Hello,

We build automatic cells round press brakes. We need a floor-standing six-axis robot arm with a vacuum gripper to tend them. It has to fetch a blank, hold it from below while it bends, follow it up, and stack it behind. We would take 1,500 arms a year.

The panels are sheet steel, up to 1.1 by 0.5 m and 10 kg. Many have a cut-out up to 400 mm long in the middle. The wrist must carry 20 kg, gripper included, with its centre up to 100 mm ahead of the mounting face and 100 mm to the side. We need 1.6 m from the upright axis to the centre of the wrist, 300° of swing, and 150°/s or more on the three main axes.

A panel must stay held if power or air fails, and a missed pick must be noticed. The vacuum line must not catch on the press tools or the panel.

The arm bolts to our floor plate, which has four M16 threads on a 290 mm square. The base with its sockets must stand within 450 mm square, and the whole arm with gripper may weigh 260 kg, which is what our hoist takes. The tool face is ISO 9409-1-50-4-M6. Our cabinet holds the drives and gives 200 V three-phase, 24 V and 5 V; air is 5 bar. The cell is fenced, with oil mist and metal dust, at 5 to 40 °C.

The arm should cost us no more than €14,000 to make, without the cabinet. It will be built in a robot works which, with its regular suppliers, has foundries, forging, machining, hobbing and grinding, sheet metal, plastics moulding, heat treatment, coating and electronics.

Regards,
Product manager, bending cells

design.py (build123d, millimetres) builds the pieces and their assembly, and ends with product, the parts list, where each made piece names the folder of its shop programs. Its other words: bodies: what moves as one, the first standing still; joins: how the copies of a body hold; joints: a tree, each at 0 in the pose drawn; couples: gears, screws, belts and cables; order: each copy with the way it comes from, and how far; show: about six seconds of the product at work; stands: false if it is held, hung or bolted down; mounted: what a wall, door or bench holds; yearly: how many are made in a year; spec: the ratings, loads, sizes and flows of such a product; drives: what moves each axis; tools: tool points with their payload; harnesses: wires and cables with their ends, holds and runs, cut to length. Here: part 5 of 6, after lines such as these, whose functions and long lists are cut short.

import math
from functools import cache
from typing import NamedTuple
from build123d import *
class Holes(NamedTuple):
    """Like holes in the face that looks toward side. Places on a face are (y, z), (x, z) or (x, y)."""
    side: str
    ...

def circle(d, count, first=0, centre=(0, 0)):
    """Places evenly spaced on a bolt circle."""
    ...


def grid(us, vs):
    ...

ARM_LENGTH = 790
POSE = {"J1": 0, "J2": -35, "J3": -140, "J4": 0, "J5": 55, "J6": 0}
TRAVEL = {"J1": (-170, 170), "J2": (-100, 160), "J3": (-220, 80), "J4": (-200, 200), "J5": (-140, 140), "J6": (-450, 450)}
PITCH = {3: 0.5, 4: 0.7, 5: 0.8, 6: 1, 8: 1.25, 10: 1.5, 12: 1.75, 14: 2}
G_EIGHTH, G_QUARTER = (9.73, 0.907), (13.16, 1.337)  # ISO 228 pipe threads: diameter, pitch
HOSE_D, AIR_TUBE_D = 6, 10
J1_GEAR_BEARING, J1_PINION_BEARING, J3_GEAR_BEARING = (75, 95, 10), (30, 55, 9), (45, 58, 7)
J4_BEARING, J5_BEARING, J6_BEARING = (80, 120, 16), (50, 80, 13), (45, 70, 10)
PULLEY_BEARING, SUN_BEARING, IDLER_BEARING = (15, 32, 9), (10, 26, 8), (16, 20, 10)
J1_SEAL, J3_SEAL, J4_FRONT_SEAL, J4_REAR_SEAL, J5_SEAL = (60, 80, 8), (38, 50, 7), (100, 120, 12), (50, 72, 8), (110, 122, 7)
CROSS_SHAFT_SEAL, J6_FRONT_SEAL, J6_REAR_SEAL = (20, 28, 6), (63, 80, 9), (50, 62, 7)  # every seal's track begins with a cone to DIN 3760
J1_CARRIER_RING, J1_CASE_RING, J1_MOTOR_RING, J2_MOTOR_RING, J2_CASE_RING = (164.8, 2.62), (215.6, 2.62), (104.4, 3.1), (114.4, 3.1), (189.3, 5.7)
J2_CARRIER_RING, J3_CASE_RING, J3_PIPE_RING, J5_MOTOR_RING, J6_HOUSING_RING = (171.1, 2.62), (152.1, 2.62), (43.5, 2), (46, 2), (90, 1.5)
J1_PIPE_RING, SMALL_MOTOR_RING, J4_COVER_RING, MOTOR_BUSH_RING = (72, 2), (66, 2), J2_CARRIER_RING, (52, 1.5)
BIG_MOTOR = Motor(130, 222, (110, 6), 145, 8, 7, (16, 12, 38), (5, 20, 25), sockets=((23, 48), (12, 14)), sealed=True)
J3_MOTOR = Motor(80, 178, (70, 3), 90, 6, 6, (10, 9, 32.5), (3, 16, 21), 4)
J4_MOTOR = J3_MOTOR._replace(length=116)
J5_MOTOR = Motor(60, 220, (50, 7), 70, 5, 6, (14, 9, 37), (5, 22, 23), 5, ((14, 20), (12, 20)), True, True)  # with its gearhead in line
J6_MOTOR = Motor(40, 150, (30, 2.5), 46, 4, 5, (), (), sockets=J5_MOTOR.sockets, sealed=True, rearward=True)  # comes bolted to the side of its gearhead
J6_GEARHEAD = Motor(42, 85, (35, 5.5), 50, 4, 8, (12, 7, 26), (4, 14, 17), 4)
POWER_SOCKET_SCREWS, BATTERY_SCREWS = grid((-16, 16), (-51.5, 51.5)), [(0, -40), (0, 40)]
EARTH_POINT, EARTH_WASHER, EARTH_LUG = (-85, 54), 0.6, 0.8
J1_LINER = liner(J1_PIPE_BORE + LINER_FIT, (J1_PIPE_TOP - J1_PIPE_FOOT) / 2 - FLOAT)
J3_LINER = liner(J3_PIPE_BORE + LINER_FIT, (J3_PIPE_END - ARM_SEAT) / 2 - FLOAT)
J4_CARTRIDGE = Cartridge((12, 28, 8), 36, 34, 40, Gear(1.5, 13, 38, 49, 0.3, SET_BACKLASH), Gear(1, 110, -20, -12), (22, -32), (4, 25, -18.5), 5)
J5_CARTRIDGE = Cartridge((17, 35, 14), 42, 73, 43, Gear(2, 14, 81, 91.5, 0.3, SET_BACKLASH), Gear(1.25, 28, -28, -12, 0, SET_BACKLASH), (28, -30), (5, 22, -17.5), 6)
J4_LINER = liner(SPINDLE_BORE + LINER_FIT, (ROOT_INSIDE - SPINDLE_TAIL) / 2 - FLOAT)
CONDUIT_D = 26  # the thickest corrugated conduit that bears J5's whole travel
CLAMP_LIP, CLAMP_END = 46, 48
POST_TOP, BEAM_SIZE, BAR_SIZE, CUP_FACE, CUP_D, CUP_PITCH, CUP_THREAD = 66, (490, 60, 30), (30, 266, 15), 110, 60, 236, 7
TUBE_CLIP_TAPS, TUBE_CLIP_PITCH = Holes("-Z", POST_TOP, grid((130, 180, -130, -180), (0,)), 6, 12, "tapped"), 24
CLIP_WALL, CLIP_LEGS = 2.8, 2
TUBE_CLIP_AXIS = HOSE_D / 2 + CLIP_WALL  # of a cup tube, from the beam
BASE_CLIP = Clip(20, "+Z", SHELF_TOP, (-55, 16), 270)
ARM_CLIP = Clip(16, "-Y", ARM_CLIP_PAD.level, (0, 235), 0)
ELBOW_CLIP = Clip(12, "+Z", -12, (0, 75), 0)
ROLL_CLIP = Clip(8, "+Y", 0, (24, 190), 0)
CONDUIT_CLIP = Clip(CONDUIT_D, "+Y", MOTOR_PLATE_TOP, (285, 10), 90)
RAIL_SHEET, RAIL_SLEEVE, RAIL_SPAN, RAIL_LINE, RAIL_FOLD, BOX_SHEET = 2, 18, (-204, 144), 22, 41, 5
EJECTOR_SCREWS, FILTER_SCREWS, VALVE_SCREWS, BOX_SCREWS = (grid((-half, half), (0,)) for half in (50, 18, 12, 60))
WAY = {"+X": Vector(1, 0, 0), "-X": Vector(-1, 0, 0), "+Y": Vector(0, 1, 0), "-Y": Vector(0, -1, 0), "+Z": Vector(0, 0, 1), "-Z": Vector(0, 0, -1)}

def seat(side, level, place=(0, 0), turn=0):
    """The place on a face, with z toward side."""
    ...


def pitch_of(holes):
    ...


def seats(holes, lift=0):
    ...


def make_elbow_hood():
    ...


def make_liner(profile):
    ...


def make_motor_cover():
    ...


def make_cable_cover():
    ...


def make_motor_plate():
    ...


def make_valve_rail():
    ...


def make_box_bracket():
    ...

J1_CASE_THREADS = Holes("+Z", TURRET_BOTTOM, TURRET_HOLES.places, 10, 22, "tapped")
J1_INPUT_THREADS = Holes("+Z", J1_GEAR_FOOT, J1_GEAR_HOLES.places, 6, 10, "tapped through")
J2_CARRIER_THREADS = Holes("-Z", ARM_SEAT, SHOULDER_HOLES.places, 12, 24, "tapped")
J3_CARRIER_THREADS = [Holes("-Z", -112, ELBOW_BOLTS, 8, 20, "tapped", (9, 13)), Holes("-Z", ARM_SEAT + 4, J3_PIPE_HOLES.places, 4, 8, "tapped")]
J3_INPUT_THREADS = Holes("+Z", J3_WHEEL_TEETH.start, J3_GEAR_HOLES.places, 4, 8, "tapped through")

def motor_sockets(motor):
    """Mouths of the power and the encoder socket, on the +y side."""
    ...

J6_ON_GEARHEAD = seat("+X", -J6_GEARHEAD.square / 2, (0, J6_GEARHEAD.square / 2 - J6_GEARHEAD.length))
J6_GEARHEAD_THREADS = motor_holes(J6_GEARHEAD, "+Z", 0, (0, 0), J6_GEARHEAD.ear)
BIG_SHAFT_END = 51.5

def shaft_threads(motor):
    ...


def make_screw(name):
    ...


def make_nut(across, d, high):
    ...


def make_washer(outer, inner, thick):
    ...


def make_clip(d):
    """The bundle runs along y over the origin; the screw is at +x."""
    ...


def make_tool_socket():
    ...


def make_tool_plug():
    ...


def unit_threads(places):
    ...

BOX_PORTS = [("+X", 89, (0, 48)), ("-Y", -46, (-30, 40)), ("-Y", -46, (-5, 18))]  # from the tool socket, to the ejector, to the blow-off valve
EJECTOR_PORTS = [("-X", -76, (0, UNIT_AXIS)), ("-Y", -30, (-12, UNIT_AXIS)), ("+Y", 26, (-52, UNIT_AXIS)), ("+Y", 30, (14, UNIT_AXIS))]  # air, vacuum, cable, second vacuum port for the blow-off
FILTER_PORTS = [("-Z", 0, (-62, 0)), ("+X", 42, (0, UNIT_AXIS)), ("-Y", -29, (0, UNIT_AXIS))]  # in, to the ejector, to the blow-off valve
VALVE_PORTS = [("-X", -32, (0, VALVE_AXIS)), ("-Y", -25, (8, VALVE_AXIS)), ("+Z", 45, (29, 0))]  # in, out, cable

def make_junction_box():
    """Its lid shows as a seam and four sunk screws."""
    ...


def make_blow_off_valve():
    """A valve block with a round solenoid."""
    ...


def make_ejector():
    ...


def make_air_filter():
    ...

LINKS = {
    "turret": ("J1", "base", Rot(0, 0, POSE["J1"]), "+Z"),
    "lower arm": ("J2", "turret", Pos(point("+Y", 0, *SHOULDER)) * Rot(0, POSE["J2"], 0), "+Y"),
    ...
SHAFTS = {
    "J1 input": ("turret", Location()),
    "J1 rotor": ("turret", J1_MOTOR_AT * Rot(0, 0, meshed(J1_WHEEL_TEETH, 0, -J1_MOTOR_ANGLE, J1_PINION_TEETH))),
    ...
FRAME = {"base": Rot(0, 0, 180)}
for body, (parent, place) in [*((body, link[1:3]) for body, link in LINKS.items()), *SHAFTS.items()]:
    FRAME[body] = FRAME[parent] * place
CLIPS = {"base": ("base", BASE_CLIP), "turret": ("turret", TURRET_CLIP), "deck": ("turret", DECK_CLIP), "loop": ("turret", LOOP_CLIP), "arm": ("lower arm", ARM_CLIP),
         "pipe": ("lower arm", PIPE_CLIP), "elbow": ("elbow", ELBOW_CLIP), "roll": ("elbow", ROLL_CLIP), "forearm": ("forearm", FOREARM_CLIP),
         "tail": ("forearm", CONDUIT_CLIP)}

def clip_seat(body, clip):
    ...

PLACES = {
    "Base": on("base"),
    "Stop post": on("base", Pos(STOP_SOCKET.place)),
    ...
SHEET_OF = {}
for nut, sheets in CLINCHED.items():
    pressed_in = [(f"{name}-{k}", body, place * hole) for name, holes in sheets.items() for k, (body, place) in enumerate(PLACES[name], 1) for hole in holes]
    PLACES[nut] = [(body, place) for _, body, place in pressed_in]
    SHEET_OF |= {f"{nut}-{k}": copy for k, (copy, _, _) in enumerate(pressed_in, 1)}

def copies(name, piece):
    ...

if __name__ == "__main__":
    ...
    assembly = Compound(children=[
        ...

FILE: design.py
        *copies("Elbow hood", make_elbow_hood()),  # Elbow hood
        *copies("Hood screw", make_screw("ISO7380 M5x8")),  # Hood screw
        *copies("J4 motor cover", make_motor_cover()),  # J4 motor cover
        *copies("Motor cover screw", make_screw("ISO7380 M5x10")),  # Motor cover screw
        *copies("Tool socket", make_tool_socket()),  # Tool socket
        *copies("Tool socket nut", make_nut(19, 16, 4)),  # Tool socket nut
        *copies("Tool plug", make_tool_plug()),  # Tool plug
        *copies("Cable cover", make_cable_cover()),  # Cable cover
        *copies("Cable cover screw", make_screw("ISO7380 M4x8")),  # Cable cover screw
        *copies("Valve rail", make_valve_rail()),  # Valve rail
        *copies("Rail sleeve", make_washer(12, 6.4, RAIL_SLEEVE)),  # Rail sleeve
        *copies("Rail screw", make_screw("ISO4762 M6x30")),  # Rail screw
        *copies("Ejector", make_ejector()),  # Ejector
        *copies("Ejector screw", make_screw("ISO7380 M4x10")),  # Ejector screw
        *copies("Air filter", make_air_filter()),  # Air filter
        *copies("Filter screw", make_screw("ISO7380 M4x10")),  # Filter screw
        *copies("Blow-off valve", make_blow_off_valve()),  # Blow-off valve
        *copies("Valve screw", make_screw("ISO7380 M4x10")),  # Valve screw
        *copies("Box bracket", make_box_bracket()),  # Box bracket
        *copies("Box bracket screw", make_screw("ISO4762 M6x16")),  # Box bracket screw
        *copies("Junction box", make_junction_box()),  # Junction box
        *copies("Junction box screw", make_screw("ISO7380 M4x12")),  # Junction box screw
        *copies("Large clip", make_clip(BASE_CLIP.d)),  # Large clip
        *copies("Middle clip", make_clip(ARM_CLIP.d)),  # Middle clip
        *copies("Small clip", make_clip(ELBOW_CLIP.d)),  # Small clip
        *copies("Fine clip", make_clip(ROLL_CLIP.d)),  # Fine clip
        *copies("Conduit clip", make_clip(CONDUIT_D)),  # Conduit clip
        *copies("Clip screw", make_screw("ISO7380 M6x12")),  # Clip screw
        *copies("Pipe clip screw", make_screw("ISO7380 M6x8")),  # Pipe clip screw
        *copies("Motor plate", make_motor_plate()),  # Motor plate
        *copies("Motor plate screw", make_screw("ISO7380 M4x8")),  # Motor plate screw
        *copies("J1 liner", make_liner(J1_LINER)),  # J1 liner
        *copies("J3 liner", make_liner(J3_LINER)),  # J3 liner
        *copies("J4 liner", make_liner(J4_LINER)),  # J4 liner
    ])

# ---------------------------------------------------------------- the product
COPY = {f"{name}-{k}": found for name, places in PLACES.items() for k, found in enumerate(places, 1)}
YELLOW, BLACK = "#e6c619 paint", "blackened steel"
CASTING = "aluminium A356"
GEAR_STEEL, SHEET_STEEL, STRONG_SHEET, SHIM_STEEL = "case-hardening steel 16MnCr5", "steel DC01", "structural steel S355", "stainless steel 304"
ACETAL = "acetal (POM)"
J1_RATIO, J2_RATIO, J3_RATIO = 37, 175, 37
J1_REDUCER = f"hollow cycloidal reducer with main bearings, {J1_RATIO} to 1, 980 N m"
J2_REDUCER = f"cycloidal reducer with main bearings, {J2_RATIO} to 1, 1078 N m"
J3_REDUCER = f"hollow cycloidal reducer with main bearings, {J3_RATIO} to 1, 380 N m"
SERVO = "AC servo motor 200 V with 24 V spring brake and absolute encoder, "
MAIN_SERVO, J3_SERVO = SERVO + "130 flange, 8 N m, 11.5 A, 5000 rpm", SERVO + "80 flange, 3.2 N m, 6 A, 6000 rpm"
J4_SERVO = SERVO + "80 flange, 1.6 N m, 3 A, 4500 rpm"
J5_SERVO = SERVO + "60 flange, 1.9 N m, 3.5 A, 4500 rpm, on a planetary gearhead 10 to 1, 3 arcmin"
J6_SERVO = SERVO + "40 flange, 150 W, 0.48 N m, 1.6 A, 6000 rpm, on a right-angle planetary gearhead 10 to 1, 4 arcmin"
SWIVEL = "rotary push-in fitting G1/8, 6 mm tube"


def made(folder, material, finish="steel"):
    return {"folder": folder, "material": material, "finish": finish}


def male(d, pitch, start, end):
    return {"male": True, "d": d, "pitch": pitch, "from": [0, 0, start], "to": [0, 0, end]}


def unit(name, grams, *holes, material="steel", finish="steel"):
    threads = [{"male": False, "d": group.d, "pitch": pitch_of(group), "from": spot(mouth), "to": spot(mouth, 0, 0, -group.depth)} for group in holes for mouth in seats(group)]
    return {"bought": name, "material": material, "finish": finish, "grams": grams, **({"threads": threads} if threads else {})}


def o_ring(size):
    return {"bought": "ORING {}x{}".format(*size)}


def lip_seal(size, grams):
    return unit("rotary shaft seal {} x {} x {}, type A, nbr".format(*size), grams, material="rubber", finish="black rubber")


def bearing(size, kind, grams):
    return unit("{}, {} x {} x {}".format(kind, *size), grams / 2, material="bearing steel", finish="ground steel")


def lock_nut(d, pitch, grams):
    return unit(f"lock nut M{d} x {pitch}", grams, Holes("-Z", 0, [(0, 0)], d, 4, "tapped through", pitch=pitch), material="brass", finish="nickel")

def p_clip(clip):
    return unit(f"rubber-lined harness clip for a bundle of {clip.d} mm, with a long leg for M6", 16, finish="zinc steel")


def spot(place, *offset):
    return [round(v, 3) for v in (place * Pos(*offset or (0, 0, 0))).position]


def heading(place, side):
    return [round(v, 6) for v in (place * Pos(WAY[side])).position - place.position]


def named(*names):
    """Copies by their names; a piece's name stands for all its copies."""
    return [copy for name in names for copy in COPY if name in (copy, copy.rpartition("-")[0])]


def put(side, travel, *names):
    """A step that brings copies in from that side of the first one."""
    return [{"put": named(*names), "from": heading(COPY[named(*names)[0]][1], side), "travel": travel}]


def fasten(*names):
    """Steps for screws, nuts, washers and pins, each along its own axis."""
    steps = []
    for name in names:
        ways = {}
        for copy in named(name):
            ways.setdefault(tuple(round(v, 4) for v in heading(COPY[copy][1], "+Z")), []).append(copy)
        size = PIECES[copy.rpartition("-")[0]].get("bought", "")
        steps += [step for group in ways.values() for step in put("+Z", 2 + (int(size.partition("x")[2]) if size[:7] in ("ISO4762", "ISO7380") else 18), *group)]
    return steps


def both_rings(name, number=1):
    return f"{name} outer ring-{number}", f"{name} inner ring-{number}"


def way_in(body, *moves):
    """Moves are (side, travel) on that body, from a copy's place outward."""
    path = [[v * travel for v in heading(FRAME[body], side)] for side, travel in moves]
    return {"path": path} if len(moves) > 1 else {"from": heading(FRAME[body], moves[0][0]), "travel": moves[0][1]}


def aside(name, first, steps, *way):
    """A group that is built aside and then brought in."""
    return [{"group": name, "steps": [{"put": named(*first)}, *steps]}, {"put": ["@" + name], **way_in(*way)}]


def with_nuts(side, travel, name):
    """A sheet piece gets its clinch nuts under the press, and is then brought in."""
    copy, group = named(name)[0], f"{name} with nuts"
    steps = [step for nut, sheet in SHEET_OF.items() if sheet == copy for step in put("+Z", 5, nut)]
    return [{"group": group, "steps": [{"put": [copy]}, *steps]}, {**put(side, travel, copy)[0], "put": ["@" + group]}]


def fit_hood_brackets(*numbers):
    return [step for k in numbers for step in with_nuts("+Z", 20, f"Hood bracket-{k}") + fasten(f"Hood bracket screw-{k}")]


def grease_plugs(first, last):
    return fasten(*named("Grease plug")[first - 1:last])


def geared_drive(axis, key, pinion, washer, screw, *moves):
    return aside(f"{axis} drive", [f"{axis} motor", f"{axis} motor rotor"], put("+X", 10, key) + put("+Z", 32, pinion) + fasten(washer, screw), *moves)


def small_drive(axis, number, *moves):
    return geared_drive(axis, *[f"{name}-{number}" for name in ("Motor key", "Motor pinion", "Pinion washer", "Pinion screw")], *moves)


def fit_cartridge(axis):
    holder, bearings, spacer, shaft, key, washer, screw = (name.capitalize() if axis == "J4" else f"{axis} {name}" for name in
                                                           ("cartridge holder", "cartridge bearing", "cartridge spacer", "pinion shaft", "wheel key", "wheel washer", "wheel screw"))
    stack = put("-Z", 110, *both_rings(bearings, 2)) + put("-Z", 95, spacer)
    steps = aside(f"{axis} pinion stack", [shaft], stack, f"{axis} pinion", ("+Z", 110)) + put("-Z", 45, *both_rings(bearings)) + put("+X", 10, key)
    return aside(f"{axis} cartridge", [holder], steps, f"{axis} pinion", ("-Z", 135)) + fasten(f"{axis} holder screw") + put("-Z", 35, f"{axis} wheel") + fasten(washer, screw)


def fit_centre_gear(axis):
    """The bearing is pressed onto the gear on the bench."""
    gear = f"{axis} centre gear"
    return aside(f"{gear} with bearing", [gear], put("+Z", 15, *both_rings(f"{axis} gear bearing")), f"{axis} input", ("+Z", 60)) + fasten(f"{axis} gear screw")


def main_drive(number, steps):
    axis, motor = f"J{number}", [f"Main motor-{number}", f"Main motor rotor-{number}"]
    return (put("-Z", 20, f"{axis} motor O-ring") + aside(f"{axis} drive", motor, put("+X", 10, f"Main motor key-{number}") + steps, f"{axis} rotor", ("-Z", 115))
            + fasten(f"{axis} motor bolt"))


def order():
    swivel = (
        [{"put": ["Base-1"]}] + put("+Z", 65, "Stop post") + fasten("Stop screw") + put("+Z", 25, "Stop sleeve-1") + grease_plugs(4, 4)
        + aside("J1 pipe", ["J1 pipe"], put("-Z", 10, "J1 pipe O-ring") + put("+Z", 76, "J1 liner-1"), "base", ("+Z", 25))
        + put("+Z", 150, "J1 carrier O-ring") + put("+Z", 150, "J1 reducer carrier", "J1 reducer case", "J1 reducer input") + fasten("J1 carrier bolt")
        + fit_centre_gear("J1") + put("+Z", 80, "J1 case O-ring")
        + aside("turret", ["Turret"], put("+Z", 60, "J1 seal") + put("-Z", 35, "Stop dog") + fasten("Dog screw") + grease_plugs(1, 3), "turret", ("+Z", 130)) + fasten("Turret bolt") + put("+Z", 82, "J1 liner-2")
        + with_nuts("-Z", 20, "Back plate") + fasten("Back plate screw") + put("-Z", 10, "Window edging") + fit_hood_brackets(1, 2, 3, 4)
        + main_drive(1, aside("J1 pinion", ["J1 pinion"], put("-Z", 20, *both_rings("J1 pinion bearing")) + put("-Z", 10, "J1 circlip"), "J1 rotor", ("+Z", 45))
                     + fasten("J1 spring washer", "J1 pinion nut")))
    shoulder = (
        with_nuts("+Z", 20, "Loop bracket") + fasten("Loop bracket screw")
        + aside("J2 reducer", ["J2 reducer case", "J2 reducer carrier", "J2 reducer input"], put("+Z", 40, "J2 case O-ring") + put("-Z", 10, "J2 carrier O-ring"), "turret", ("-Y", 50))
        + fasten("J2 case bolt") + put("-Y", 15, "Lower arm") + put("+Z", 35, "Shoulder plate") + fasten("Shoulder bolt", "Shoulder cover", "Shoulder cover screw")
        + fasten("Buffer post", "Buffer bolt", "Stop boss", "Stop boss bolt", "J3 stop post", "J3 stop bolt") + put("+Z", 48, "Buffer sleeve") + put("+Z", 25, "Stop sleeve-2")
        + main_drive(2, fasten("Draw nut") + put("+Z", 60, "J2 spline") + fasten("Spline washer", "Spline bolt")))
    j3_reducer = (put("-Z", 10, "J3 pipe O-ring") + put("-Z", 105, "J3 pipe") + fasten("J3 pipe screw") + put("+Z", 52, "J3 liner-1")
                  + fit_centre_gear("J3") + put("+Z", 75, "J3 case O-ring"))
    j4_gearbox = (put("-Z", 110, *both_rings("J4 bearing")) + put("+Z", 95, "J4 bearing ring") + fasten("J4 ring screw") + put("-Z", 15, "J4 front seal") + put("+Z", 135, "J4 spindle")
                  + put("-Z", 100, "J4 spacer") + put("-Z", 70, "J4 shim") + put("-Z", 70, "J4 face gear") + fasten("Spindle dowel") + grease_plugs(7, 10) + fit_cartridge("J4"))
    elbow = (
        aside("elbow", ["Elbow casing"],
              put("+Z", 70, "J3 seal") + aside("J3 reducer", ["J3 reducer case", "J3 reducer carrier", "J3 reducer input"], j3_reducer, "elbow", ("-Y", 80))
              + fasten("J3 case bolt", "Gearbox dowel") + put("+Z", 52, "J3 liner-2") + grease_plugs(5, 6) + aside("J4 gearbox", ["J4 gearbox"], j4_gearbox, "elbow", ("+Z", 20)) + fasten("Gearbox bolt")
              + put("-Z", 10, "Small motor O-ring-2") + small_drive("J4", 2, "elbow", ("-Z", 50)) + fasten("J4 motor bolt"), "elbow", ("+Y", 20))
        + put("+Z", 45, "Elbow plate") + fasten("Elbow bolt") + with_nuts("+Z", 20, "Elbow bracket") + fasten("Elbow bracket screw") + fit_hood_brackets(5, 6)
        + put("-Z", 10, "Small motor O-ring-1") + small_drive("J3", 1, "elbow", ("+Y", 50)) + fasten("J3 motor bolt"))
    flange_unit = (
        put("-Z", 12, "J6 front seal") + put("-Z", 15, *both_rings("J6 bearing")) + fasten("J6 bearing ring", "J6 ring screw") + put("-Z", 20, "J6 housing O-ring")
        + aside("tool flange", ["Tool flange"], fasten("Flange dowel", "J6 dowel"), "tool", ("+Z", 40)) + put("-Z", 15, "J6 shim") + put("-Z", 15, "J6 face gear") + fasten("Flange screw")
        + put("-Z", 12, "J6 seal sleeve"))
    cheek = (put("+Z", 45, "Conduit clamp") + put("+Z", 40, "J6 rear seal") + put("-Z", 25, *both_rings("Sun bearing")) + put("-Z", 25, "Idler stud") + put("-Z", 20, "Idler bearing") + put("-Z", 20, "Idler")
             + fasten("Idler keeper", "Keeper screw") + put("-Z", 10, "J5 pilot ring") + grease_plugs(13, 14))
    wrist = (
        fit_cartridge("J5") + put("-Z", 25, "Cross shaft seal") + put("+Z", 20, *both_rings("Pulley bearing")) + put("-Z", 20, "J5 shim")
        + aside("J5 output", ["J5 face gear"], put("+Z", 20, *both_rings("J5 bearing")), "forearm", ("+Y", 25)) + fasten("J5 bearing ring", "J5 ring screw") + put("-Z", 12, "J5 seal")
        + put("+Z", 75, "Cross shaft") + put("+X", 6, "Cross shaft key") + aside("wrist housing", ["Wrist housing"], cheek, "wrist", ("+Y", 30)) + fasten("Cheek screw", "Stud washer", "Stud screw") + grease_plugs(11, 12)
        + aside("flange unit", ["J6 housing"], flange_unit, "wrist", ("+X", 40)) + fasten("J6 housing screw"))
    belt_drive = (
        aside("J6 drive", ["J6 motor", "J6 motor rotor"], put("-Z", 55, "J6 slide") + fasten("J6 motor bolt") + put("+X", 10, "J6 motor key"), "forearm", ("+Y", 100))
        + put("+Z", 22, "Motor pulley") + fasten("Pulley washer", "Pulley screw") + put("-Y", 20, "J6 belt") + put("+Z", 25, "Shaft pulley") + fasten("Shaft end washer-2", "Shaft end screw-2")
        + [{"put": named(name), **way_in("forearm", ("-X", back), ("+Y", 100))} for name, back in (("Slide washer-4", 105), ("Tension screw", 130))]
        + fasten(*named("Slide washer")[:3], "Slide screw") + put("-Y", 25, "Belt cover") + fasten("Belt cover screw"))
    forearm = (
        aside("forearm", ["Forearm"], aside("motor bush", ["J5 motor bush"], put("-Z", 12, "J5 motor O-ring") + put("+Z", 6, "Bush O-ring"), "forearm", ("+X", 15))
              + fasten("Gear case dowel") + aside("wrist", ["J5 gear case"], wrist, "forearm", ("+X", 20)) + fasten("Gear case bolt")
              + geared_drive("J5", "J5 motor key", "J5 motor pinion", "Shaft end washer-1", "Shaft end screw-1", "forearm", ("-X", 44), ("+Y", 80))
              + [{"put": [bolt], **way_in("forearm", ("-X", back), ("+Y", 80))} for bolt, back in zip(named("J5 motor bolt"), (20, 220, 220, 20))]
              + fasten("Bush lock screw") + belt_drive, "forearm", ("+X", 20))
        + fasten("Forearm bolt") + aside("J4 cover", ["J4 cover"], put("+Z", 16, "J4 rear seal") + put("+Z", 10, "J4 cover O-ring"), "elbow", ("-X", 20)) + fasten("J4 cover screw")
        + put("+Z", 82, "J4 liner-1") + put("+Z", 82, "J4 liner-2"))
    panel = (fasten("M4 clinch nut", "Power socket", "Socket screw", "Signal socket", "Signal socket nut", "Air inlet", "Bulkhead nut-1", "Battery box", "Battery box screw")
             + with_nuts("+X", 10, "Board shelf") + fasten("Shelf screw", "Earth lock washer-1", "Earth screw-1", "Encoder board", "Board screw", "Large clip-1", "Clip screw-1"))
    dress = (
        aside("panel", ["Connector panel"], panel, "base", ("-X", 150)) + fasten("Panel screw", "Earth lock washer-2", "Earth screw-2")
        + with_nuts("-X", 10, "Box bracket") + fasten("Box bracket screw", "Junction box", "Junction box screw", "Rail sleeve")
        + aside("valve rail", ["Valve rail"], fasten("Blow-off valve", "Valve screw", "Ejector", "Ejector screw", "Air filter", "Filter screw"), "elbow", ("+Z", 20))
        + fasten("Rail screw", "Large clip-2", "Middle clip", "Small clip", "Fine clip", "Pipe clip screw", *named("Clip screw")[1:-1])
        + put("-Z", 80, "Motor plate") + fasten("Motor plate screw", "Conduit clip", named("Clip screw")[-1]))
    covers = (
        aside("motor cover", ["J4 motor cover"], fasten("Tool socket", "Tool socket nut", "Air outlet", "Bulkhead nut-2"), "elbow", ("+Y", 130)) + fasten("Motor cover screw")
        + put("+Y", 240, "Turret hood") + put("+Y", 200, "Elbow hood") + fasten("Hood screw", "Tool plug", "Elbow cover", "Elbow cover screw")
        + put("-Z", 110, "Cable cover") + fasten("Cable cover screw"))
    frame = put("+X", 10, "Cup bar-1") + put("+X", 10, "Cup bar-2") + fasten("Bar bolt", "Tube clip", "Tube clip screw", "Suction cup", "Cup elbow")
    gripper = (aside("post", ["Gripper post"], put("+Z", 10, "Swivel stud", "Swivel body"), "tool", ("+Z", 40)) + fasten("Post screw", "Post fitting")
               + aside("cup frame", ["Gripper beam"], frame, "tool", ("+Z", 15)) + fasten("Beam bolt", "Workpiece"))
    return swivel + shoulder + elbow + forearm + dress + covers + gripper


def joins():
    """The other bearing rings are push fits, clamped or shut in between a shoulder and their balls."""
    # Seals, dowels and clinch nuts are drawn at their nominal sizes, without the oversize that they are sold with
    pressed = {"J1 gear bearing inner ring": "J1 centre gear", "J1 pinion bearing inner ring": "J1 pinion", "J3 gear bearing inner ring": "J3 centre gear",
               "J1 seal": "Turret", "J3 seal": "Elbow casing", "J4 front seal": "J4 gearbox", "J4 rear seal": "J4 cover", "J5 seal": "J5 gear case",
               "Cross shaft seal": "J5 gear case", "J6 front seal": "J6 housing", "J6 rear seal": "Wrist housing",
               "Gearbox dowel": "Elbow casing", "Spindle dowel": "J4 spindle", "Gear case dowel": "Forearm", "J6 dowel": "Tool flange", "Flange dowel": "Tool flange",
               "J1 liner": "J1 pipe", "J3 liner": "J3 pipe", "J4 liner": "J4 spindle", "J4 liner-2": "Forearm"}
    # The wrist's keyed hubs are bonded too, so that their keys have no play.
    glued = {"J1 gear bearing outer ring": "Turret", "J3 gear bearing outer ring": "Elbow casing", "Pulley bearing outer ring": "J5 gear case",
             "Buffer sleeve": "Buffer post", "Stop sleeve-1": "Stop post", "Stop sleeve-2": "J3 stop post", "J6 seal sleeve": "J6 face gear",
             "J4 wheel": "Pinion shaft", "J5 wheel": "J5 pinion shaft", "J5 motor pinion": "J5 motor rotor", "Motor pulley": "J6 motor rotor", "Shaft pulley": "Cross shaft"}
    snapped = {"J1 circlip": "J1 pinion", "J1 liner": "J1 pipe", "J3 liner": "J3 pipe", "J4 liner": "J4 spindle"}
    kinds = {"press": pressed, "glue": glued, "snap": snapped}
    return ([[copy, f"{host}-1", how] for how, pairs in kinds.items() for name, host in pairs.items() for copy in named(name)]
            + [[nut, sheet, "press"] for nut, sheet in SHEET_OF.items()])


def drive(joint, motor, rated, peak, speed, number=1):
    return {"joint": joint, "by": [f"{motor}-{number}", f"{motor} rotor-{number}"], "rated": rated, "peak": peak, "speed": speed, "brake": True}


def stage(follows, leads, ratio, follower, leader, **words):
    return {"follows": follows, "drive": leads, "ratio": ratio, "between": named(follower, leader), **words}


def go(seconds, *angles):
    return {"move": {joint: angle - POSE[joint] for joint, angle in zip(POSE, angles)}, "seconds": seconds}


# ---------------------------------------------------------------- wiring
# The cabinet holds every rail's fuse, the six-axis amplifier, the brake outputs and the two-channel stop circuit, which cuts both; its cables plug into the base's panel.
# Motor power: 200 V three-phase from the amplifier, 11.5, 11.5, 6, 3, 3.5 and 1.6 A for J1 to J6, with earth, by the power socket and the arm harness.
# Brakes: 24 V, 0.4 A each, from the cabinet's brake outputs, by the power socket and each motor's power plug.
# Encoders: 5 V, 0.1 A each, and one screened twisted pair each, by the signal socket, the signal link and the encoder board.
# Screens: each has a pin at its motor and at the board, whose plated fixing holes earth it through the standoffs, the shelf and its earth screw.
# Encoder memory: 6 V, under 1 mA, from the battery box through the board's diode and 470 ohms, which limit a short to 12 mA.
# Earth: each motor earths the link that it is bolted to; the lower arm and the panel, which is screwed to the base, have earth screws of their own. Nothing electric lies beyond J5.
# Tool: 24 V, 0.1 A, two valve outputs and the vacuum switch's input, by the board, the tool socket, the tool cable and the junction box to the ejector and the blow-off valve.
# Air: 5 bar from the inlet to the elbow and the filter, and on to the ejector and the blow-off valve; the vacuum runs through J4 and the hollow wrist to the four cups.
# To let go, VALVE cuts the ejector's air and BLOW lets air into the vacuum line, on the cups' side of the non-return valve.
# Without power the ejector goes on sucking and the blow-off stays shut; without air the non-return valve keeps the vacuum.
# The air switch comes in the box, for the air line ahead of the inlet; it is wired straight to the cabinet.
# The cups are open to the line, so GRIP comes only while all four seal on a panel; without it the controller stops the arm and holds the press.
# Through J1, J3 and J4 the fine-stranded wires lie greased in a loose sleeve, inside acetal liners and between two clips, and are untwisted at the middle of the travel.
AXES = range(1, 7)
MOTOR_WIRES = {1: (14, 11.5, 24), 2: (14, 11.5, 24), 3: (18, 6, 24), 4: (20, 3, 24), 5: (20, 3.5, 22), 6: (22, 1.6, 22)}  # AWG, amps, the brake's AWG
TOOL_CORES = [("+24V", "brown", 0.1), ("VALVE", "white", 0.05), ("0V", "blue", 0.2), ("GRIP", "black", 0.01), ("BLOW", "grey", 0.05)]
DATA_NETS = [f"SD{axis}{line}" for axis in AXES for line in "PN"]
DATA_PLUG_NETS = DATA_NETS + ["SCREEN"] * 6
FEED_PLUG_NETS = ["+5V", "0V"] * 6 + ["VBAT"] * 6 + [net for net, _, _ in TOOL_CORES]
LINK_PLUG_NETS = DATA_NETS + ["+5V", "0V", "0V", "+24V", "VALVE", "GRIP", "BLOW"]


def end(copy, place, by, **words):
    """A harness end on a copy; place is in the piece's coordinates, with z the way out."""
    place = COPY[copy][1] * place
    return {"on": copy, "by": by, "at": spot(place), "out": heading(place, "+Z"), "row": heading(place, "+X"), **words}


def motor_ends(axis, copy, motor, plugs, place=Location(), **words):
    return {f"{kind}{axis}": end(copy, place * mouth, plug, keyed=f"marked J{axis}; of two like leads, the shorter reaches only its own motor", **words)
            for kind, mouth, plug in zip(("power", "encoder"), motor_sockets(motor), plugs)}


def clip_hold(body, clip):
    place = clip_seat(body, clip)
    copy = next(name for name in named("Large clip", "Middle clip", "Small clip", "Fine clip", "Conduit clip") if spot(COPY[name][1]) == spot(place))
    return {"by": copy, "at": spot(place, 0, 0, clip.d / 2 + CLIP_WALL), "along": heading(place, "+Y")}


def hold_at(body, place, side):
    return {"at": spot(FRAME[body], *place), "along": heading(FRAME[body], side)}


def led(body, *points):
    return [spot(FRAME[body], *place) for place in points]


def braided(*via):
    return {"via": list(via), "cover": "braid"}


def sleeved(*via):
    return {"via": list(via), "cover": "sleeve"}


def motor_wires(axis):
    awg, amps, brake = MOTOR_WIRES[axis]
    cores = [(f"U{axis}", awg, "brown", amps), (f"V{axis}", awg, "black", amps), (f"W{axis}", awg, "grey", amps), ("PE", awg, "green-yellow", 0),
             (f"BRAKE{axis}", brake, "red", 0.4), (f"RETURN{axis}", brake, "blue", 0.4)]
    return [[net, f"supply.{6 * axis - 6 + pin}", f"power{axis}.{pin}", f"AWG{size} {colour} PTFE", load] for pin, (net, size, colour, load) in enumerate(cores, 1)]


def encoder_wires(axis):
    cores = [(2 * axis - 1, "red", 0.1), (2 * axis, "black", 0.1), (12 + axis, "orange", 0.001)]
    return [[FEED_PLUG_NETS[first - 1], f"feed.{first}", f"encoder{axis}.{pin}", f"AWG24 {colour} PTFE", amps] for pin, (first, colour, amps) in enumerate(cores, 1)]


def encoder_cable(axis):
    cores = [(2 * axis - 1, "green", 0.01), (2 * axis, "yellow", 0.01), (12 + axis, "screen", 0)]
    return {"kind": "2x0.14 screened twisted pair robot cable", "d": 2.6, "from": "data", "to": f"encoder{axis}",
            "cores": [[DATA_PLUG_NETS[first - 1], str(first), str(pin), colour, amps] for pin, (first, colour, amps) in enumerate(cores, 4)]}


def hose(start, finish, d=HOSE_D):
    return {"kind": "blue PU hose", "d": d, "from": start, "to": finish}


def tool_cable(colour, d, cores):
    return {"kind": f"{len(cores)}x0.34 {colour} cable", "d": d, "from": "a", "to": "b", "cores": [[net, str(pin), str(pin), shade, amps] for pin, (net, shade, amps) in enumerate(cores, 1)]}


def lead(name, start, finish, way, **contents):
    return {"name": name, "ends": {"a": start, "b": finish}, "runs": [["a", *way, "b"]], **contents}


def tube_holds(k):
    """The two clips on the beam that hold cup tube k."""
    across = TUBE_CLIP_PITCH / 2 * (1 if k in (1, 4) else -1)
    return {name: {"by": clip, "at": spot(COPY[clip][1], 0, across, TUBE_CLIP_AXIS), "along": heading(COPY[clip][1], "+X")}
            for name, clip in zip(("near", "far"), named("Tube clip")[(k - 1) // 2 * 2:])}


POWER_CONTACTS = grid(range(-9, 10, 6), range(-27, 28, 6))
SIGNAL_CONTACTS = circle(16, 12) + circle(8, 6) + [(0, 0)]
ARM_HARNESS = {
    "name": "Arm harness",
    "after": named("Clip screw")[-2],  # clips, lugs and the panel are closed as the harness goes in, not before it
    "ends": {
        "supply": end("Power socket-1", seat("-Z", -8), "ferrule", pins={str(pin): spot(COPY["Power socket-1"][1], *place, -8) for pin, place in enumerate(POWER_CONTACTS[:38], 1)}),
        **{name: end(copy, Pos(0, 0, EARTH_WASHER) * seat("-Y", 0), "ring M5", row=heading(COPY[copy][1], "+Z")) for name, copy in zip(("earth", "bond"), named("Earth lock washer"))},
        "data": {"board": "Encoder board-1", "ref": "J1"},
        "feed": {"board": "Encoder board-1", "ref": "J4"},
        "air": end("Air inlet-1", seat("-Z", -16), "fitting"),
        **motor_ends(1, "Main motor-1", BIG_MOTOR, ("M23 6", "M12 8")),
        **motor_ends(2, "Main motor-2", BIG_MOTOR, ("M23 6", "M12 8")),
        **{name: found for axis, motor in ((3, J3_MOTOR), (4, J4_MOTOR)) for name, found in motor_ends(axis, f"J{axis} motor-1", motor, ("Mini-Fit 2x3", "Micro-Fit 2x3")).items()},
        **motor_ends(5, "J5 motor-1", J5_MOTOR, ("M12 power 6", "M12 8")),
        **motor_ends(6, "J6 motor-1", J6_MOTOR, ("M12 power 6", "M12 8"), J6_ON_GEARHEAD),
        "tool": end("Tool socket-1", seat("-Z", -9), "M12 5"),
        "outlet": end("Air outlet-1", seat("-Z", -16), "fitting"),
    },
    "holds": {name: clip_hold(*found) for name, found in CLIPS.items() if name != "tail"},
    "runs": [
        sleeved("supply", 150, "base"), ["data", 56, "base"], ["feed", 62, "base"], ["air", 125, "base"], ["earth", 66, "base"], ["arm", 45, "bond"],
        sleeved("base", 500, *led("base", (0, 0, 110), (0, 0, 380)), "turret"),
        sleeved("turret", 165, *led("turret", (-30, -50, 480)), "power1"),
        sleeved("turret", 210, *led("turret", (-45, -45, 510)), "encoder1"),
        sleeved("turret", 475, *led("turret", (15, -10, 530), (24, 22, 586), (32, 110, 585), (0, 175, 590), (-30, 194, 560)), "power2"),
        sleeved("turret", 465, *led("turret", (20, -5, 520), (26, 22, 572), (36, 110, 572), (20, 190, 585), (-5, 222, 555)), "encoder2"),
        braided("turret", 300, *led("turret", (-30, -25, 470), (-65, -70, 420), (-45, -120, 360)), "deck", 145, "loop", 490, "arm"),
        braided("arm", 555, *led("lower arm", (0, -215, 350), (0, -175, 450), (0, -166, 680)), "pipe"),
        sleeved("pipe", 325, *led("lower arm", (0, -120, ARM_LENGTH - 3), (0, -30, ARM_LENGTH - 3)), "elbow"),
        # The air hose passes the elbow's clip by, and takes J3's twist over its whole way to the outlet.
        ["pipe", 470, *led("lower arm", (0, -120, ARM_LENGTH + 9), (0, -30, ARM_LENGTH + 9)), *led("elbow", (8, 30, 22), (30, 80, 24), (68, 115, 6)), "outlet"],
        sleeved("elbow", 180, *led("elbow", (0, 120, 40), (-35, 122, 85)), "power3"),
        sleeved("elbow", 200, *led("elbow", (0, 135, 35), (-35, 142, 86)), "encoder3"),
        sleeved("elbow", 95, "power4"), sleeved("elbow", 135, *led("elbow", (8, 108, -14), (22, 96, -38), (42, 70, -28)), "encoder4"),
        sleeved("elbow", 140, "tool"),
        braided("elbow", 250, *led("elbow", (12, 105, 45), (12, 55, 105)), "roll"),
        sleeved("roll", 580, *led("forearm", (60, -3, -5), (240, -6, -8), (295, -28, -14)), "forearm"),
        sleeved("forearm", 70, "power5"), sleeved("forearm", 75, "encoder5"), sleeved("forearm", 100, "power6"), sleeved("forearm", 95, "encoder6"),
    ],
    "wires": [wire for axis in AXES for wire in motor_wires(axis) + encoder_wires(axis)] + [["PE", f"supply.{pin}", f"{lug}.1", "AWG14 green-yellow PTFE", 0] for pin, lug in ((37, "earth"), (38, "bond"))]
    + [[net, f"feed.{18 + pin}", f"tool.{pin}", f"AWG24 {colour} PTFE", amps] for pin, (net, colour, amps) in enumerate(TOOL_CORES, 1)],
    "cables": [*map(encoder_cable, AXES), hose("air", "outlet")],
}
# The hose lies loose in the conduit, so that J4's twist spreads over all its length.
VACUUM_HOSE = {
    "name": "Vacuum hose",
    "after": named("Clip screw")[-1],
    "ends": {"ejector": end("Ejector-1", seat(*EJECTOR_PORTS[1]), "fitting"), "swivel": end("Swivel body-1", seat("+Z", 22), "fitting")},
    # The hose's slack is drawn out through the flange to plug the swivel, and slides back into the conduit as the gripper goes on.
    "holds": {"tail": clip_hold(*CLIPS["tail"]), "wrist": {"by": "Conduit clamp-1", "after": named("Post screw")[-1], **hold_at("wrist", (CLAMP_LIP, 0, 0), "+X")}},
    "runs": [["ejector", 600, *led("elbow", (-25, -50, 355), (5, -25, 280)), *led("forearm", (75, 0, 10), (235, 6, 10)), "tail"],
             {"via": ["tail", 665, *led("forearm", (440, 30, -36), (600, 25, 10), (720, 8, 40), (790, 2, 28)), "wrist"], "cover": "conduit 19"},
             ["wrist", 26.5, "swivel"]],
    "cables": [hose("ejector", "swivel")],
}
HARNESSES = [
    ARM_HARNESS,
    VACUUM_HOSE,
    {"name": "Signal link", "after": named("Board screw")[-1],
     "ends": {"a": {"board": "Encoder board-1", "ref": "J2"},
              "b": end("Signal socket-1", seat("-Z", -10), "solder", pins={str(pin): spot(COPY["Signal socket-1"][1], *place, -10) for pin, place in enumerate(SIGNAL_CONTACTS, 1)})},
     "runs": [{"via": ["a", 115, "b"], "cover": "twisted"}],
     "wires": [[net, f"a.{pin}", f"b.{pin}", "AWG24 white PTFE", {"+5V": 0.6, "0V": 0.4}.get(net, 0.1)] for pin, net in enumerate(LINK_PLUG_NETS, 1)]},
    lead("Battery lead", {"board": "Encoder board-1", "ref": "J3"}, end("Battery box-1", seat("-Z", 0), "lead", pitch=2), [80], after=named("Board screw")[-1],
         wires=[["CELLS", "a.1", "b.1", "AWG24 red", 0.001], ["0V", "a.2", "b.2", "AWG24 black", 0.001]]),
    lead("Tool cable", end("Tool socket-1", seat("+Z", 38), "M12 5", drawn="Tool plug-1"), end("Junction box-1", seat(*BOX_PORTS[0]), "mould"),
         [360, *led("elbow", (85, 245, 110), (75, 160, 180))], cables=[tool_cable("white", 9, TOOL_CORES)]),
    lead("Ejector cable", end("Junction box-1", seat(*BOX_PORTS[1]), "mould"), end("Ejector-1", seat(*EJECTOR_PORTS[2]), "mould"),
         [225, *led("elbow", (-105, 65, 310), (-85, 92, 372))], cables=[tool_cable("black", 6, TOOL_CORES[:4])]),
    lead("Valve cable", end("Junction box-1", seat(*BOX_PORTS[2]), "mould"), end("Blow-off valve-1", seat(*VALVE_PORTS[2]), "mould"),
         [140], cables=[tool_cable("black", 5, [core for core in TOOL_CORES if core[0] in ("0V", "BLOW")])]),
    lead("Air tube", end("Air outlet-1", seat("+X", 21, (0, 14)), "fitting"), end("Air filter-1", seat(*FILTER_PORTS[0]), "fitting"),
         [525, *led("elbow", (35, 184, 60), (-70, 170, 140), (-200, 60, 280))], cables=[hose("a", "b", AIR_TUBE_D)]),
    lead("Ejector tube", end("Air filter-1", seat(*FILTER_PORTS[1]), "fitting"), end("Ejector-1", seat(*EJECTOR_PORTS[0]), "fitting"),
         [24], cables=[hose("a", "b")]),
    lead("Valve tube", end("Air filter-1", seat(*FILTER_PORTS[2]), "fitting"), end("Blow-off valve-1", seat(*VALVE_PORTS[0]), "fitting"),
         [180, *led("elbow", (-162, -40, 366), (-125, 0, 347))], cables=[hose("a", "b")]),
    lead("Blow-off tube", end("Blow-off valve-1", seat(*VALVE_PORTS[1]), "fitting"), end("Ejector-1", seat(*EJECTOR_PORTS[3]), "fitting"),
         [110, *led("elbow", (-20, 88, 372))], cables=[hose("a", "b")]),
    *[lead(f"Cup tube {k}", end(f"Post fitting-{k}", seat("+Z", 18), "fitting"), end(f"Cup elbow-{k}", seat("+X", 21, (0, 14)), "fitting"), [length, "near", 50, "far", 123],
            holds=tube_holds(k), cables=[hose("a", "b")])
      for k, length in enumerate((105, 99) * 2, 1)],
]

PIECES = {
    "Base": made("base", "cast iron", "#3d3a45 paint"),
    "Stop post": made("stop_post", "steel C45", BLACK),
    "Stop screw": {"bought": "ISO4026 M8x12"},
    "Stop dog": made("stop_dog", "alloy steel 42CrMo4", BLACK),
    "Dog screw": {"bought": "ISO7380 M6x16"},
    "J3 stop post": made("j3_stop_post", "steel C45", YELLOW),
    "J3 stop bolt": {"bought": "ISO4762 M10x35"},
    "Stop sleeve": unit("polyurethane buffer sleeve 24 x 32 x 20, 95 Shore A", 9, material="rubber", finish="#d8c020 rubber"),
    "J1 pipe": made("j1_pipe", "steel C45", BLACK),
    "J1 pipe O-ring": o_ring(J1_PIPE_RING),
    "J1 carrier O-ring": o_ring(J1_CARRIER_RING),
    "J1 reducer carrier": unit(J1_REDUCER, 10300),
    "J1 reducer case": unit(J1_REDUCER, 10800, J1_CASE_THREADS, finish="#17121c paint"),
    "J1 reducer input": unit(J1_REDUCER, 880, J1_INPUT_THREADS),
    "J1 carrier bolt": {"bought": "ISO4762 M14x85"},
    "J1 centre gear": made("j1_centre_gear", GEAR_STEEL),
    "J1 gear screw": {"bought": "ISO4762 M6x14"},
    "J1 gear bearing inner ring": bearing(J1_GEAR_BEARING, "ball bearing 61815", 150),
    "J1 gear bearing outer ring": bearing(J1_GEAR_BEARING, "ball bearing 61815", 150),
    "J1 case O-ring": o_ring(J1_CASE_RING),
    "Turret": made("turret", CASTING, YELLOW),
    "J1 seal": lip_seal(J1_SEAL, 38),
    "Turret bolt": {"bought": "ISO4762 M10x50"},
    "Main motor": unit(MAIN_SERVO, 8000, finish="black paint"),
    "Main motor rotor": {**unit(MAIN_SERVO, 2400), "threads": [male(10, PITCH[10], BIG_MOTOR.shaft[2], BIG_SHAFT_END)]},
    "Main motor key": unit("parallel key DIN 6885 A 5 x 5 x 20", 3.7),
    "J1 motor O-ring": o_ring(J1_MOTOR_RING),
    "J2 motor O-ring": o_ring(J2_MOTOR_RING),
    "J1 pinion": made("j1_pinion", GEAR_STEEL),
    "J1 pinion bearing inner ring": bearing(J1_PINION_BEARING, "ball bearing 16006", 85),
    "J1 pinion bearing outer ring": bearing(J1_PINION_BEARING, "ball bearing 16006", 85),
    "J1 circlip": unit("shaft circlip DIN 471 30 x 1.5, groove 28.6 x 1.6", 3.2, material="spring steel", finish=BLACK),
    "J1 spring washer": unit("conical spring washer DIN 6796 10", 6.4),
    "J1 pinion nut": {"bought": "ISO4032 M10"},
    "J1 motor bolt": {"bought": "ISO4762 M8x20"},
    "J2 reducer case": unit(J2_REDUCER, 5300, finish="#2a1512 paint"),
    "J2 reducer carrier": unit(J2_REDUCER, 11900, J2_CARRIER_THREADS),
    "J2 reducer input": unit(J2_REDUCER, 160),
    "J2 case O-ring": o_ring(J2_CASE_RING),
    "J2 case bolt": {"bought": "ISO4762 M10x35"},
    "Draw nut": made("draw_nut", "alloy steel 42CrMo4", BLACK),
    "J2 spline": made("j2_spline", "alloy steel 42CrMo4"),
    "Spline washer": made("spline_washer", "alloy steel 42CrMo4", BLACK),
    "Spline bolt": {"bought": "ISO4762 M6x45"},
    "J2 motor bolt": {"bought": "ISO4762 M8x20"},
    "J2 carrier O-ring": o_ring(J2_CARRIER_RING),
    "Lower arm": made("lower_arm", CASTING, YELLOW),
    "Shoulder plate": made("shoulder_plate", STRONG_SHEET, BLACK),
    "Shoulder bolt": {"bought": "ISO4762 M12x55"},
    "Shoulder cover": made("shoulder_cover", SHEET_STEEL, YELLOW),
    "Shoulder cover screw": {"bought": "ISO7380 M5x10"},
    "Buffer post": made("buffer_post", "steel C45", BLACK),
    "Buffer sleeve": unit("polyurethane buffer sleeve 40 x 50 x 46, 90 Shore A", 40, material="rubber", finish="black rubber"),
    "Buffer bolt": {"bought": "ISO4762 M12x100"},
    "Stop boss": made("stop_boss", "steel C45", YELLOW),
    "Stop boss bolt": {"bought": "ISO4762 M10x20"},
    "J3 reducer carrier": unit(J3_REDUCER, 5500, *J3_CARRIER_THREADS),
    "J3 reducer case": unit(J3_REDUCER, 3100, finish="#2a1512 paint"),
    "J3 reducer input": unit(J3_REDUCER, 400, J3_INPUT_THREADS),
    "J3 pipe O-ring": o_ring(J3_PIPE_RING),
    "J3 pipe": made("j3_pipe", "steel C45", BLACK),
    "J3 pipe screw": {"bought": "ISO7380 M4x10"},
    "J3 centre gear": made("j3_centre_gear", GEAR_STEEL),
    "J3 gear screw": {"bought": "ISO4762 M4x12"},
    "J3 gear bearing inner ring": bearing(J3_GEAR_BEARING, "ball bearing 61809", 40),
    "J3 gear bearing outer ring": bearing(J3_GEAR_BEARING, "ball bearing 61809", 40),
    "J3 case O-ring": o_ring(J3_CASE_RING),
    "Elbow casing": made("elbow_casing", CASTING, YELLOW),
    "J3 seal": lip_seal(J3_SEAL, 12),
    "J3 case bolt": {"bought": "ISO4762 M6x30"},
    "Elbow plate": made("elbow_plate", STRONG_SHEET, BLACK),
    "Elbow bolt": {"bought": "ISO4762 M8x60"},
    "Elbow cover": made("elbow_cover", SHEET_STEEL, YELLOW),
    "Elbow cover screw": {"bought": "ISO7380 M5x10"},
    "J3 motor": unit(J3_SERVO, 3500, finish="black paint"),
    "J3 motor rotor": unit(J3_SERVO, 850, *shaft_threads(J3_MOTOR)),
    "J3 motor bolt": {"bought": "ISO4762 M6x16"},
    "J4 motor": unit(J4_SERVO, 2100, finish="black paint"),
    "J4 motor rotor": unit(J4_SERVO, 500, *shaft_threads(J4_MOTOR)),
    "J4 motor bolt": {"bought": "ISO4762 M6x14"},
    "Small motor O-ring": o_ring(SMALL_MOTOR_RING),
    "J5 motor bush": made("j5_motor_bush", "steel C45"),
    "Bush O-ring": o_ring(MOTOR_BUSH_RING),
    "Bush lock screw": {"bought": "ISO4026 M4x12"},
    "J5 motor O-ring": o_ring(J5_MOTOR_RING),
    "J5 motor": unit(J5_SERVO, 2500, finish="black paint"),
    "J5 motor rotor": unit(J5_SERVO, 650, *shaft_threads(J5_MOTOR)),
    "J5 motor bolt": {"bought": "ISO4762 M5x16"},
    "J5 motor key": unit("parallel key DIN 6885 A 5 x 5 x 22", 4.1),
    "J5 motor pinion": made("j5_motor_pinion", GEAR_STEEL),
    "Shaft end washer": unit("large washer DIN 440 5.5 x 18 x 2", 3.6),
    "Shaft end screw": {"bought": "ISO7380 M5x12"},
    "Motor key": unit("parallel key DIN 6885 A 3 x 3 x 16", 1.1),
    "Motor pinion": made("motor_pinion", GEAR_STEEL),
    "Pinion washer": unit("heavy washer DIN 7349 4.3 x 12 x 1.6, 300 HV", 1.2),
    "Pinion screw": {"bought": "ISO7380 M4x10"},
    "J4 gearbox": made("j4_gearbox", CASTING, YELLOW),
    "Gearbox bolt": {"bought": "ISO4762 M8x30"},
    "Gearbox dowel": {"bought": "ISO2338 6x16"},
    "Cartridge holder": made("cartridge_holder", "steel C45"),
    "Cartridge bearing inner ring": bearing(J4_CARTRIDGE.bearing, "angular contact ball bearing 7001", 22),
    "Cartridge bearing outer ring": bearing(J4_CARTRIDGE.bearing, "angular contact ball bearing 7001", 22),
    "Cartridge spacer": made("cartridge_spacer", "steel C45"),
    "Pinion shaft": made("pinion_shaft", GEAR_STEEL),
    "Wheel key": unit("parallel key DIN 6885 A 4 x 4 x 25", 3),
    "J4 holder screw": {"bought": "ISO4762 M6x14"},
    "J5 holder screw": {"bought": "ISO4762 M6x14"},
    "J4 wheel": made("j4_wheel", "alloy steel 42CrMo4"),
    "J5 wheel": made("j5_wheel", GEAR_STEEL),
    "Wheel washer": unit("heavy washer DIN 7349 5.3 x 15 x 2, 300 HV", 2.4),
    "Wheel screw": {"bought": "ISO7380 M5x12"},
    "J5 cartridge holder": made("j5_cartridge_holder", "steel C45"),
    "J5 cartridge bearing inner ring": bearing(J5_CARTRIDGE.bearing, "open double-row angular contact ball bearing 3003", 55),
    "J5 cartridge bearing outer ring": bearing(J5_CARTRIDGE.bearing, "open double-row angular contact ball bearing 3003", 55),
    "J5 cartridge spacer": made("j5_cartridge_spacer", "steel C45"),
    "J5 pinion shaft": made("j5_pinion_shaft", GEAR_STEEL),
    "J5 wheel key": unit("parallel key DIN 6885 A 5 x 5 x 22", 4.1),
    "J5 wheel washer": unit("large washer DIN 440 6.6 x 22 x 2", 5.4),
    "J5 wheel screw": {"bought": "ISO7380 M6x12"},
    "J4 bearing inner ring": bearing(J4_BEARING, "crossed roller bearing", 700),
    "J4 bearing outer ring": bearing(J4_BEARING, "crossed roller bearing", 700),
    "J4 bearing ring": made("j4_bearing_ring", STRONG_SHEET, BLACK),
    "J4 ring screw": {"bought": "ISO4762 M5x16"},
    "J4 front seal": lip_seal(J4_FRONT_SEAL, 80),
    "J4 spindle": made("j4_spindle", "alloy steel 42CrMo4", BLACK),
    "J4 spacer": made("j4_spacer", "steel C45"),
    "J4 shim": made("j4_shim", SHIM_STEEL),
    "J4 face gear": made("j4_face_gear", GEAR_STEEL),
    "Spindle dowel": {"bought": "ISO2338 6x16"},
    "Forearm": made("forearm", CASTING, YELLOW),
    "Forearm bolt": {"bought": "ISO4762 M8x95"},
    "J4 cover": made("j4_cover", "aluminium 6061-T6", "#17151c paint"),
    "J4 cover O-ring": o_ring(J4_COVER_RING),
    "J4 rear seal": lip_seal(J4_REAR_SEAL, 36),
    "J4 cover screw": {"bought": "ISO4762 M5x16"},
    "J5 gear case": made("j5_gear_case", CASTING, YELLOW),
    "Gear case bolt": {"bought": "ISO4762 M6x25"},
    "Gear case dowel": {"bought": "ISO2338 6x16"},
    "J5 shim": made("j5_shim", SHIM_STEEL),
    "J5 bearing inner ring": bearing(J5_BEARING, "crossed roller bearing", 270),
    "J5 bearing outer ring": bearing(J5_BEARING, "crossed roller bearing", 270),
    "J5 bearing ring": made("j5_bearing_ring", STRONG_SHEET, BLACK),
    "J5 ring screw": {"bought": "ISO7380 M5x16"},
    "J5 seal": lip_seal(J5_SEAL, 11),
    "J5 face gear": made("j5_face_gear", GEAR_STEEL),
    "J5 pilot ring": made("j5_pilot_ring", "steel C45"),
    "Cheek screw": {"bought": "ISO4762 M5x16"},
    "Grease plug": {**unit("taper screw plug DIN906 M10x1, steel, hexagon socket 5", 3.9, finish=BLACK), "threads": [male(10, 1, 0, -8)]},
    "Wrist housing": made("wrist_housing", CASTING, YELLOW),
    "Conduit clamp": made("conduit_clamp", ACETAL, "black plastic"),
    "Cross shaft": made("cross_shaft", GEAR_STEEL),
    "Cross shaft seal": lip_seal(CROSS_SHAFT_SEAL, 4),
    "Pulley bearing inner ring": bearing(PULLEY_BEARING, "sealed ball bearing 6002-2RS", 30),
    "Pulley bearing outer ring": bearing(PULLEY_BEARING, "sealed ball bearing 6002-2RS", 30),

    "Sun bearing inner ring": bearing(SUN_BEARING, "ball bearing 6000", 19),
    "Sun bearing outer ring": bearing(SUN_BEARING, "ball bearing 6000", 19),
    "Idler": made("idler", GEAR_STEEL),
    "Idler bearing": unit("needle roller and cage assembly K 16 x 20 x 10, needles graded in steps of 0.002", 5.7, material="bearing steel"),
    "Idler stud": made("idler_stud", GEAR_STEEL),
    "Stud washer": unit("conical spring washer DIN 6796 6", 1.4),
    "Stud screw": {"bought": "ISO7380 M6x10"},
    "Idler keeper": made("idler_keeper", SHIM_STEEL),
    "Keeper screw": {"bought": "ISO7380 M4x8"},
    "J6 motor": unit(J6_SERVO, 1550, J6_GEARHEAD_THREADS, finish="black paint"),
    "J6 motor rotor": unit(J6_SERVO, 180, *shaft_threads(J6_GEARHEAD)),
    "J6 slide": made("j6_slide", STRONG_SHEET, BLACK),
    "J6 motor bolt": {"bought": "ISO4762 M4x10"},
    "Slide washer": unit("heavy washer DIN 7349 5.3 x 15 x 2, 300 HV", 2.4),
    "Slide screw": {"bought": "ISO7380 M5x12"},
    "Tension screw": {"bought": "ISO4762 M5x30"},
    "J6 motor key": unit("parallel key DIN 6885 A 4 x 4 x 14", 1.7),
    "Motor pulley": unit("timing pulley AT5, 24 teeth without play, one flange, bore 12 with keyway", 40, material="aluminium", finish="aluminium"),
    "Pulley washer": unit("large washer 4.3 x 16 x 1.5", 2.2),
    "Pulley screw": {"bought": "ISO7380 M4x10"},
    "Cross shaft key": unit("parallel key DIN 6885 A 5 x 5 x 16", 2.9),
    "Shaft pulley": unit("timing pulley AT5, 48 teeth without play, one flange, bore 15 with keyway", 170, material="aluminium", finish="aluminium"),
    "J6 belt": unit("timing belt 12 AT5 630, polyurethane with steel cords", 26, material="rubber", finish="black rubber"),
    "Belt cover": made("belt_cover", "ABS V0", "#e6c619 plastic"),
    "Belt cover screw": {"bought": "ISO7380 M4x10"},
    "J6 housing": made("j6_housing", "steel C45", BLACK),
    "J6 housing O-ring": o_ring(J6_HOUSING_RING),
    "J6 housing screw": {"bought": "ISO4762 M4x16"},
    "J6 bearing inner ring": bearing(J6_BEARING, "crossed roller bearing", 150),
    "J6 bearing outer ring": bearing(J6_BEARING, "crossed roller bearing", 150),
    "J6 bearing ring": made("j6_bearing_ring", STRONG_SHEET, BLACK),
    "J6 ring screw": {"bought": "ISO4762 M4x10"},
    "J6 front seal": lip_seal(J6_FRONT_SEAL, 30),
    "J6 rear seal": lip_seal(J6_REAR_SEAL, 15),
    "J6 shim": made("j6_shim", SHIM_STEEL),
    "J6 face gear": made("j6_face_gear", GEAR_STEEL),
    "J6 seal sleeve": made("j6_seal_sleeve", GEAR_STEEL),
    "J6 dowel": {"bought": "ISO2338 4x12"},
    "Tool flange": made("tool_flange", "steel C45", BLACK),
    "Flange screw": {"bought": "ISO4762 M4x16"},
    "Swivel stud": {**unit(SWIVEL, 10, material="brass", finish="nickel"), "threads": [male(*G_EIGHTH, 0, -6)]},
    "Swivel body": unit(SWIVEL, 14, material="brass", finish="nickel"),
    "Flange dowel": {"bought": "ISO2338 6x10"},
    "Gripper post": made("gripper_post", "aluminium 6061-T6", "aluminium"),
    "Post screw": {"bought": "ISO4762 M6x16"},
    "Post fitting": {**unit("push-in fitting M5, 6 mm tube", 5, material="brass", finish="nickel"), "threads": [male(5, PITCH[5], 0, -4)]},
    "Gripper beam": made("gripper_beam", "aluminium 6063-T6", "aluminium"),
    "Beam bolt": {"bought": "ISO4762 M8x40"},
    "Cup bar": made("cup_bar", "aluminium 6061-T6", "aluminium"),
    "Tube clip": unit("twin clip for two 6 mm hoses, with a hole for M6", 3, material="PA6", finish="black plastic"),
    "Tube clip screw": {"bought": "ISO7380 M6x12"},
    "Bar bolt": {"bought": "ISO4762 M8x45"},
    "Suction cup": {**unit("vacuum suction cup 60 mm, flat, nitrile, on an open brass G1/4 stem, 95 N", 36, material="nitrile rubber", finish="#d8c020 rubber"), "threads": [male(*G_QUARTER, 0, -CUP_THREAD)]},
    "Cup elbow": {**unit("push-in elbow G1/4, 6 mm tube", 20, material="brass", finish="nickel"), "threads": [male(*G_QUARTER, 0, -CUP_THREAD)]},
    "Workpiece": {**unit("steel panel 1 mm with its first bend", 3650, finish="#b9c3d6 paint"), "prop": True},
    "Connector panel": made("connector_panel", SHEET_STEEL, "zinc steel"),
    "Panel screw": {"bought": "ISO7380 M5x10"},
    "Board shelf": made("board_shelf", SHEET_STEEL, "zinc steel"),
    "Shelf screw": {"bought": "ISO7380 M5x8"},
    "Earth lock washer": unit("serrated earth lock washer DIN 6798 A 5.3", 0.3, material="spring steel", finish="zinc steel"),
    "Earth screw": {"bought": "ISO7380 M5x8"},
    "Board standoff": {"bought": "STANDOFF M3x10"},
    "M4 clinch nut": {"bought": "CLINCH M4"},
    "M5 clinch nut": {"bought": "CLINCH M5"},
    "M6 clinch nut": {"bought": "CLINCH M6"},
    "Encoder board": made("encoder_board", "FR4", "green"),
    "Board screw": {"bought": "ISO4762 M3x8"},
    "Power socket": unit("heavy-duty bulkhead socket 16B, 40 crimp contacts, 500 V 16 A", 260, material="aluminium", finish="grey paint"),
    "Socket screw": {"bought": "ISO4762 M4x8"},
    "Signal socket": {**unit("M23 panel socket, 19 pins, M25 x 1.5 thread", 60, material="brass", finish="nickel"), "threads": [male(25, 1.5, 0, -10)]},
    "Signal socket nut": lock_nut(25, 1.5, 10),
    "Air inlet": {**unit("bulkhead push-in union, 6 mm tube, M14 x 1", 24, material="brass", finish="nickel"), "threads": [male(14, 1, 0, -16)]},
    "Air outlet": {**unit("bulkhead push-in elbow, 6 to 10 mm tube, M14 x 1", 34, material="brass", finish="black plastic"), "threads": [male(14, 1, 0, -16)]},
    "Bulkhead nut": lock_nut(14, 1, 3),
    "Battery box": unit("battery box with lid and four C cells, 6 V, with leads", 340, unit_threads(BATTERY_SCREWS), material="ABS", finish="black plastic"),
    "Battery box screw": {"bought": "ISO7380 M4x10"},
    "Back plate": made("back_plate", STRONG_SHEET, YELLOW),
    "Window edging": unit("rubber edge channel for 2.5 mm sheet, 410 long", 11, material="rubber", finish="black rubber"),
    "Back plate screw": {"bought": "ISO4762 M6x12"},
    "Loop bracket": made("loop_bracket", STRONG_SHEET, YELLOW),
    "Loop bracket screw": {"bought": "ISO4762 M6x16"},
    "Elbow bracket": made("elbow_bracket", SHEET_STEEL, "zinc steel"),
    "Elbow bracket screw": {"bought": "ISO7380 M5x10"},
    "Hood bracket": made("hood_bracket", STRONG_SHEET, "zinc steel"),
    "Hood bracket screw": {"bought": "ISO7380 M5x10"},
    "Turret hood": made("turret_hood", "ABS V0", "#e6c619 plastic"),
    "Elbow hood": made("elbow_hood", "ABS V0", "#e6c619 plastic"),
    "Hood screw": {"bought": "ISO7380 M5x8"},
    "J4 motor cover": made("j4_motor_cover", STRONG_SHEET, YELLOW),
    "Motor cover screw": {"bought": "ISO7380 M5x10"},
    "Tool socket": {**unit("M12 panel feed-through, 5 pins, M16 x 1.5 thread", 22, material="brass", finish="nickel"), "threads": [male(16, 1.5, 0, -9), male(12, 1, 4, 13)]},
    "Tool socket nut": lock_nut(16, 1.5, 4),
    "Tool plug": unit("M12 cable plug, 5 pins", 25, Holes("-Z", 5, [(0, 0)], 12, 8, "tapped", pitch=1), material="PA6", finish="black plastic"),
    "Cable cover": made("cable_cover", "aluminium 5052-H32", YELLOW),
    "Cable cover screw": {"bought": "ISO7380 M4x8"},
    "Valve rail": made("valve_rail", SHEET_STEEL, "#2b2a33 paint"),
    "Rail sleeve": unit("steel spacer sleeve 6.4 x 12 x 18", 11, finish=BLACK),
    "Rail screw": {"bought": "ISO4762 M6x30"},
    "Ejector": unit("inline vacuum ejector, 5 bar, with silencer and normally open 24 V 1 W valve, and with a vacuum switch and two vacuum ports behind its non-return valve", 220, unit_threads(EJECTOR_SCREWS), material="PA6", finish="black plastic"),
    "Ejector screw": {"bought": "ISO7380 M4x10"},
    "Air filter": unit("inline air filter, one 10 mm inlet and two 6 mm outlets, push-in, 10 bar", 90, unit_threads(FILTER_SCREWS), material="aluminium", finish="aluminium"),
    "Filter screw": {"bought": "ISO7380 M4x10"},
    "Blow-off valve": unit("2/2 solenoid valve with throttle, normally closed, vacuum-tight, 24 V 1 W, 6 mm push-in, 7 bar", 110, unit_threads(VALVE_SCREWS), material="PA6", finish="black plastic"),
    "Valve screw": {"bought": "ISO7380 M4x10"},
    "Box bracket": made("box_bracket", STRONG_SHEET, "zinc steel"),
    "Box bracket screw": {"bought": "ISO4762 M6x16"},
    "Junction box": unit("junction box 150 x 64 x 70 with terminals and three glands", 380, unit_threads(BOX_SCREWS), material="PC", finish="#a9a9a6 plastic"),
    "Junction box screw": {"bought": "ISO7380 M4x12"},
    "Large clip": p_clip(BASE_CLIP),
    "Middle clip": p_clip(ARM_CLIP),
    "Small clip": p_clip(ELBOW_CLIP),
    "Fine clip": p_clip(ROLL_CLIP),
    "Conduit clip": p_clip(CONDUIT_CLIP),
    "Clip screw": {"bought": "ISO7380 M6x12"},
    "Pipe clip screw": {"bought": "ISO7380 M6x8"},
    "Motor plate": made("motor_plate", "aluminium 5052-H32", YELLOW),
    "Motor plate screw": {"bought": "ISO7380 M4x8"},
    "J1 liner": made("j1_liner", ACETAL, "black plastic"),
    "J3 liner": made("j3_liner", ACETAL, "black plastic"),
    "J4 liner": made("j4_liner", ACETAL, "black plastic"),
}

product = {
    "name": "Six-axis press brake tending arm, 20 kg",
    "yearly": 1500,
    "pieces": PIECES,
    "bodies": {body: [copy for copy, (carrier, _) in COPY.items() if carrier == body] for body in FRAME},
    "joins": joins(),
    "joints": [{"name": joint, "type": "hinge", "on": parent, "moves": body, "at": spot(FRAME[body]), "axis": heading(FRAME[body], axis), "range": [end - POSE[joint] for end in TRAVEL[joint]]}
               for body, (joint, parent, _, axis) in LINKS.items()]
    + [{"name": body, "type": "hinge", "on": parent, "moves": body, "at": spot(FRAME[body]), "axis": heading(FRAME[body], "+Z")} for body, (parent, _) in SHAFTS.items()],
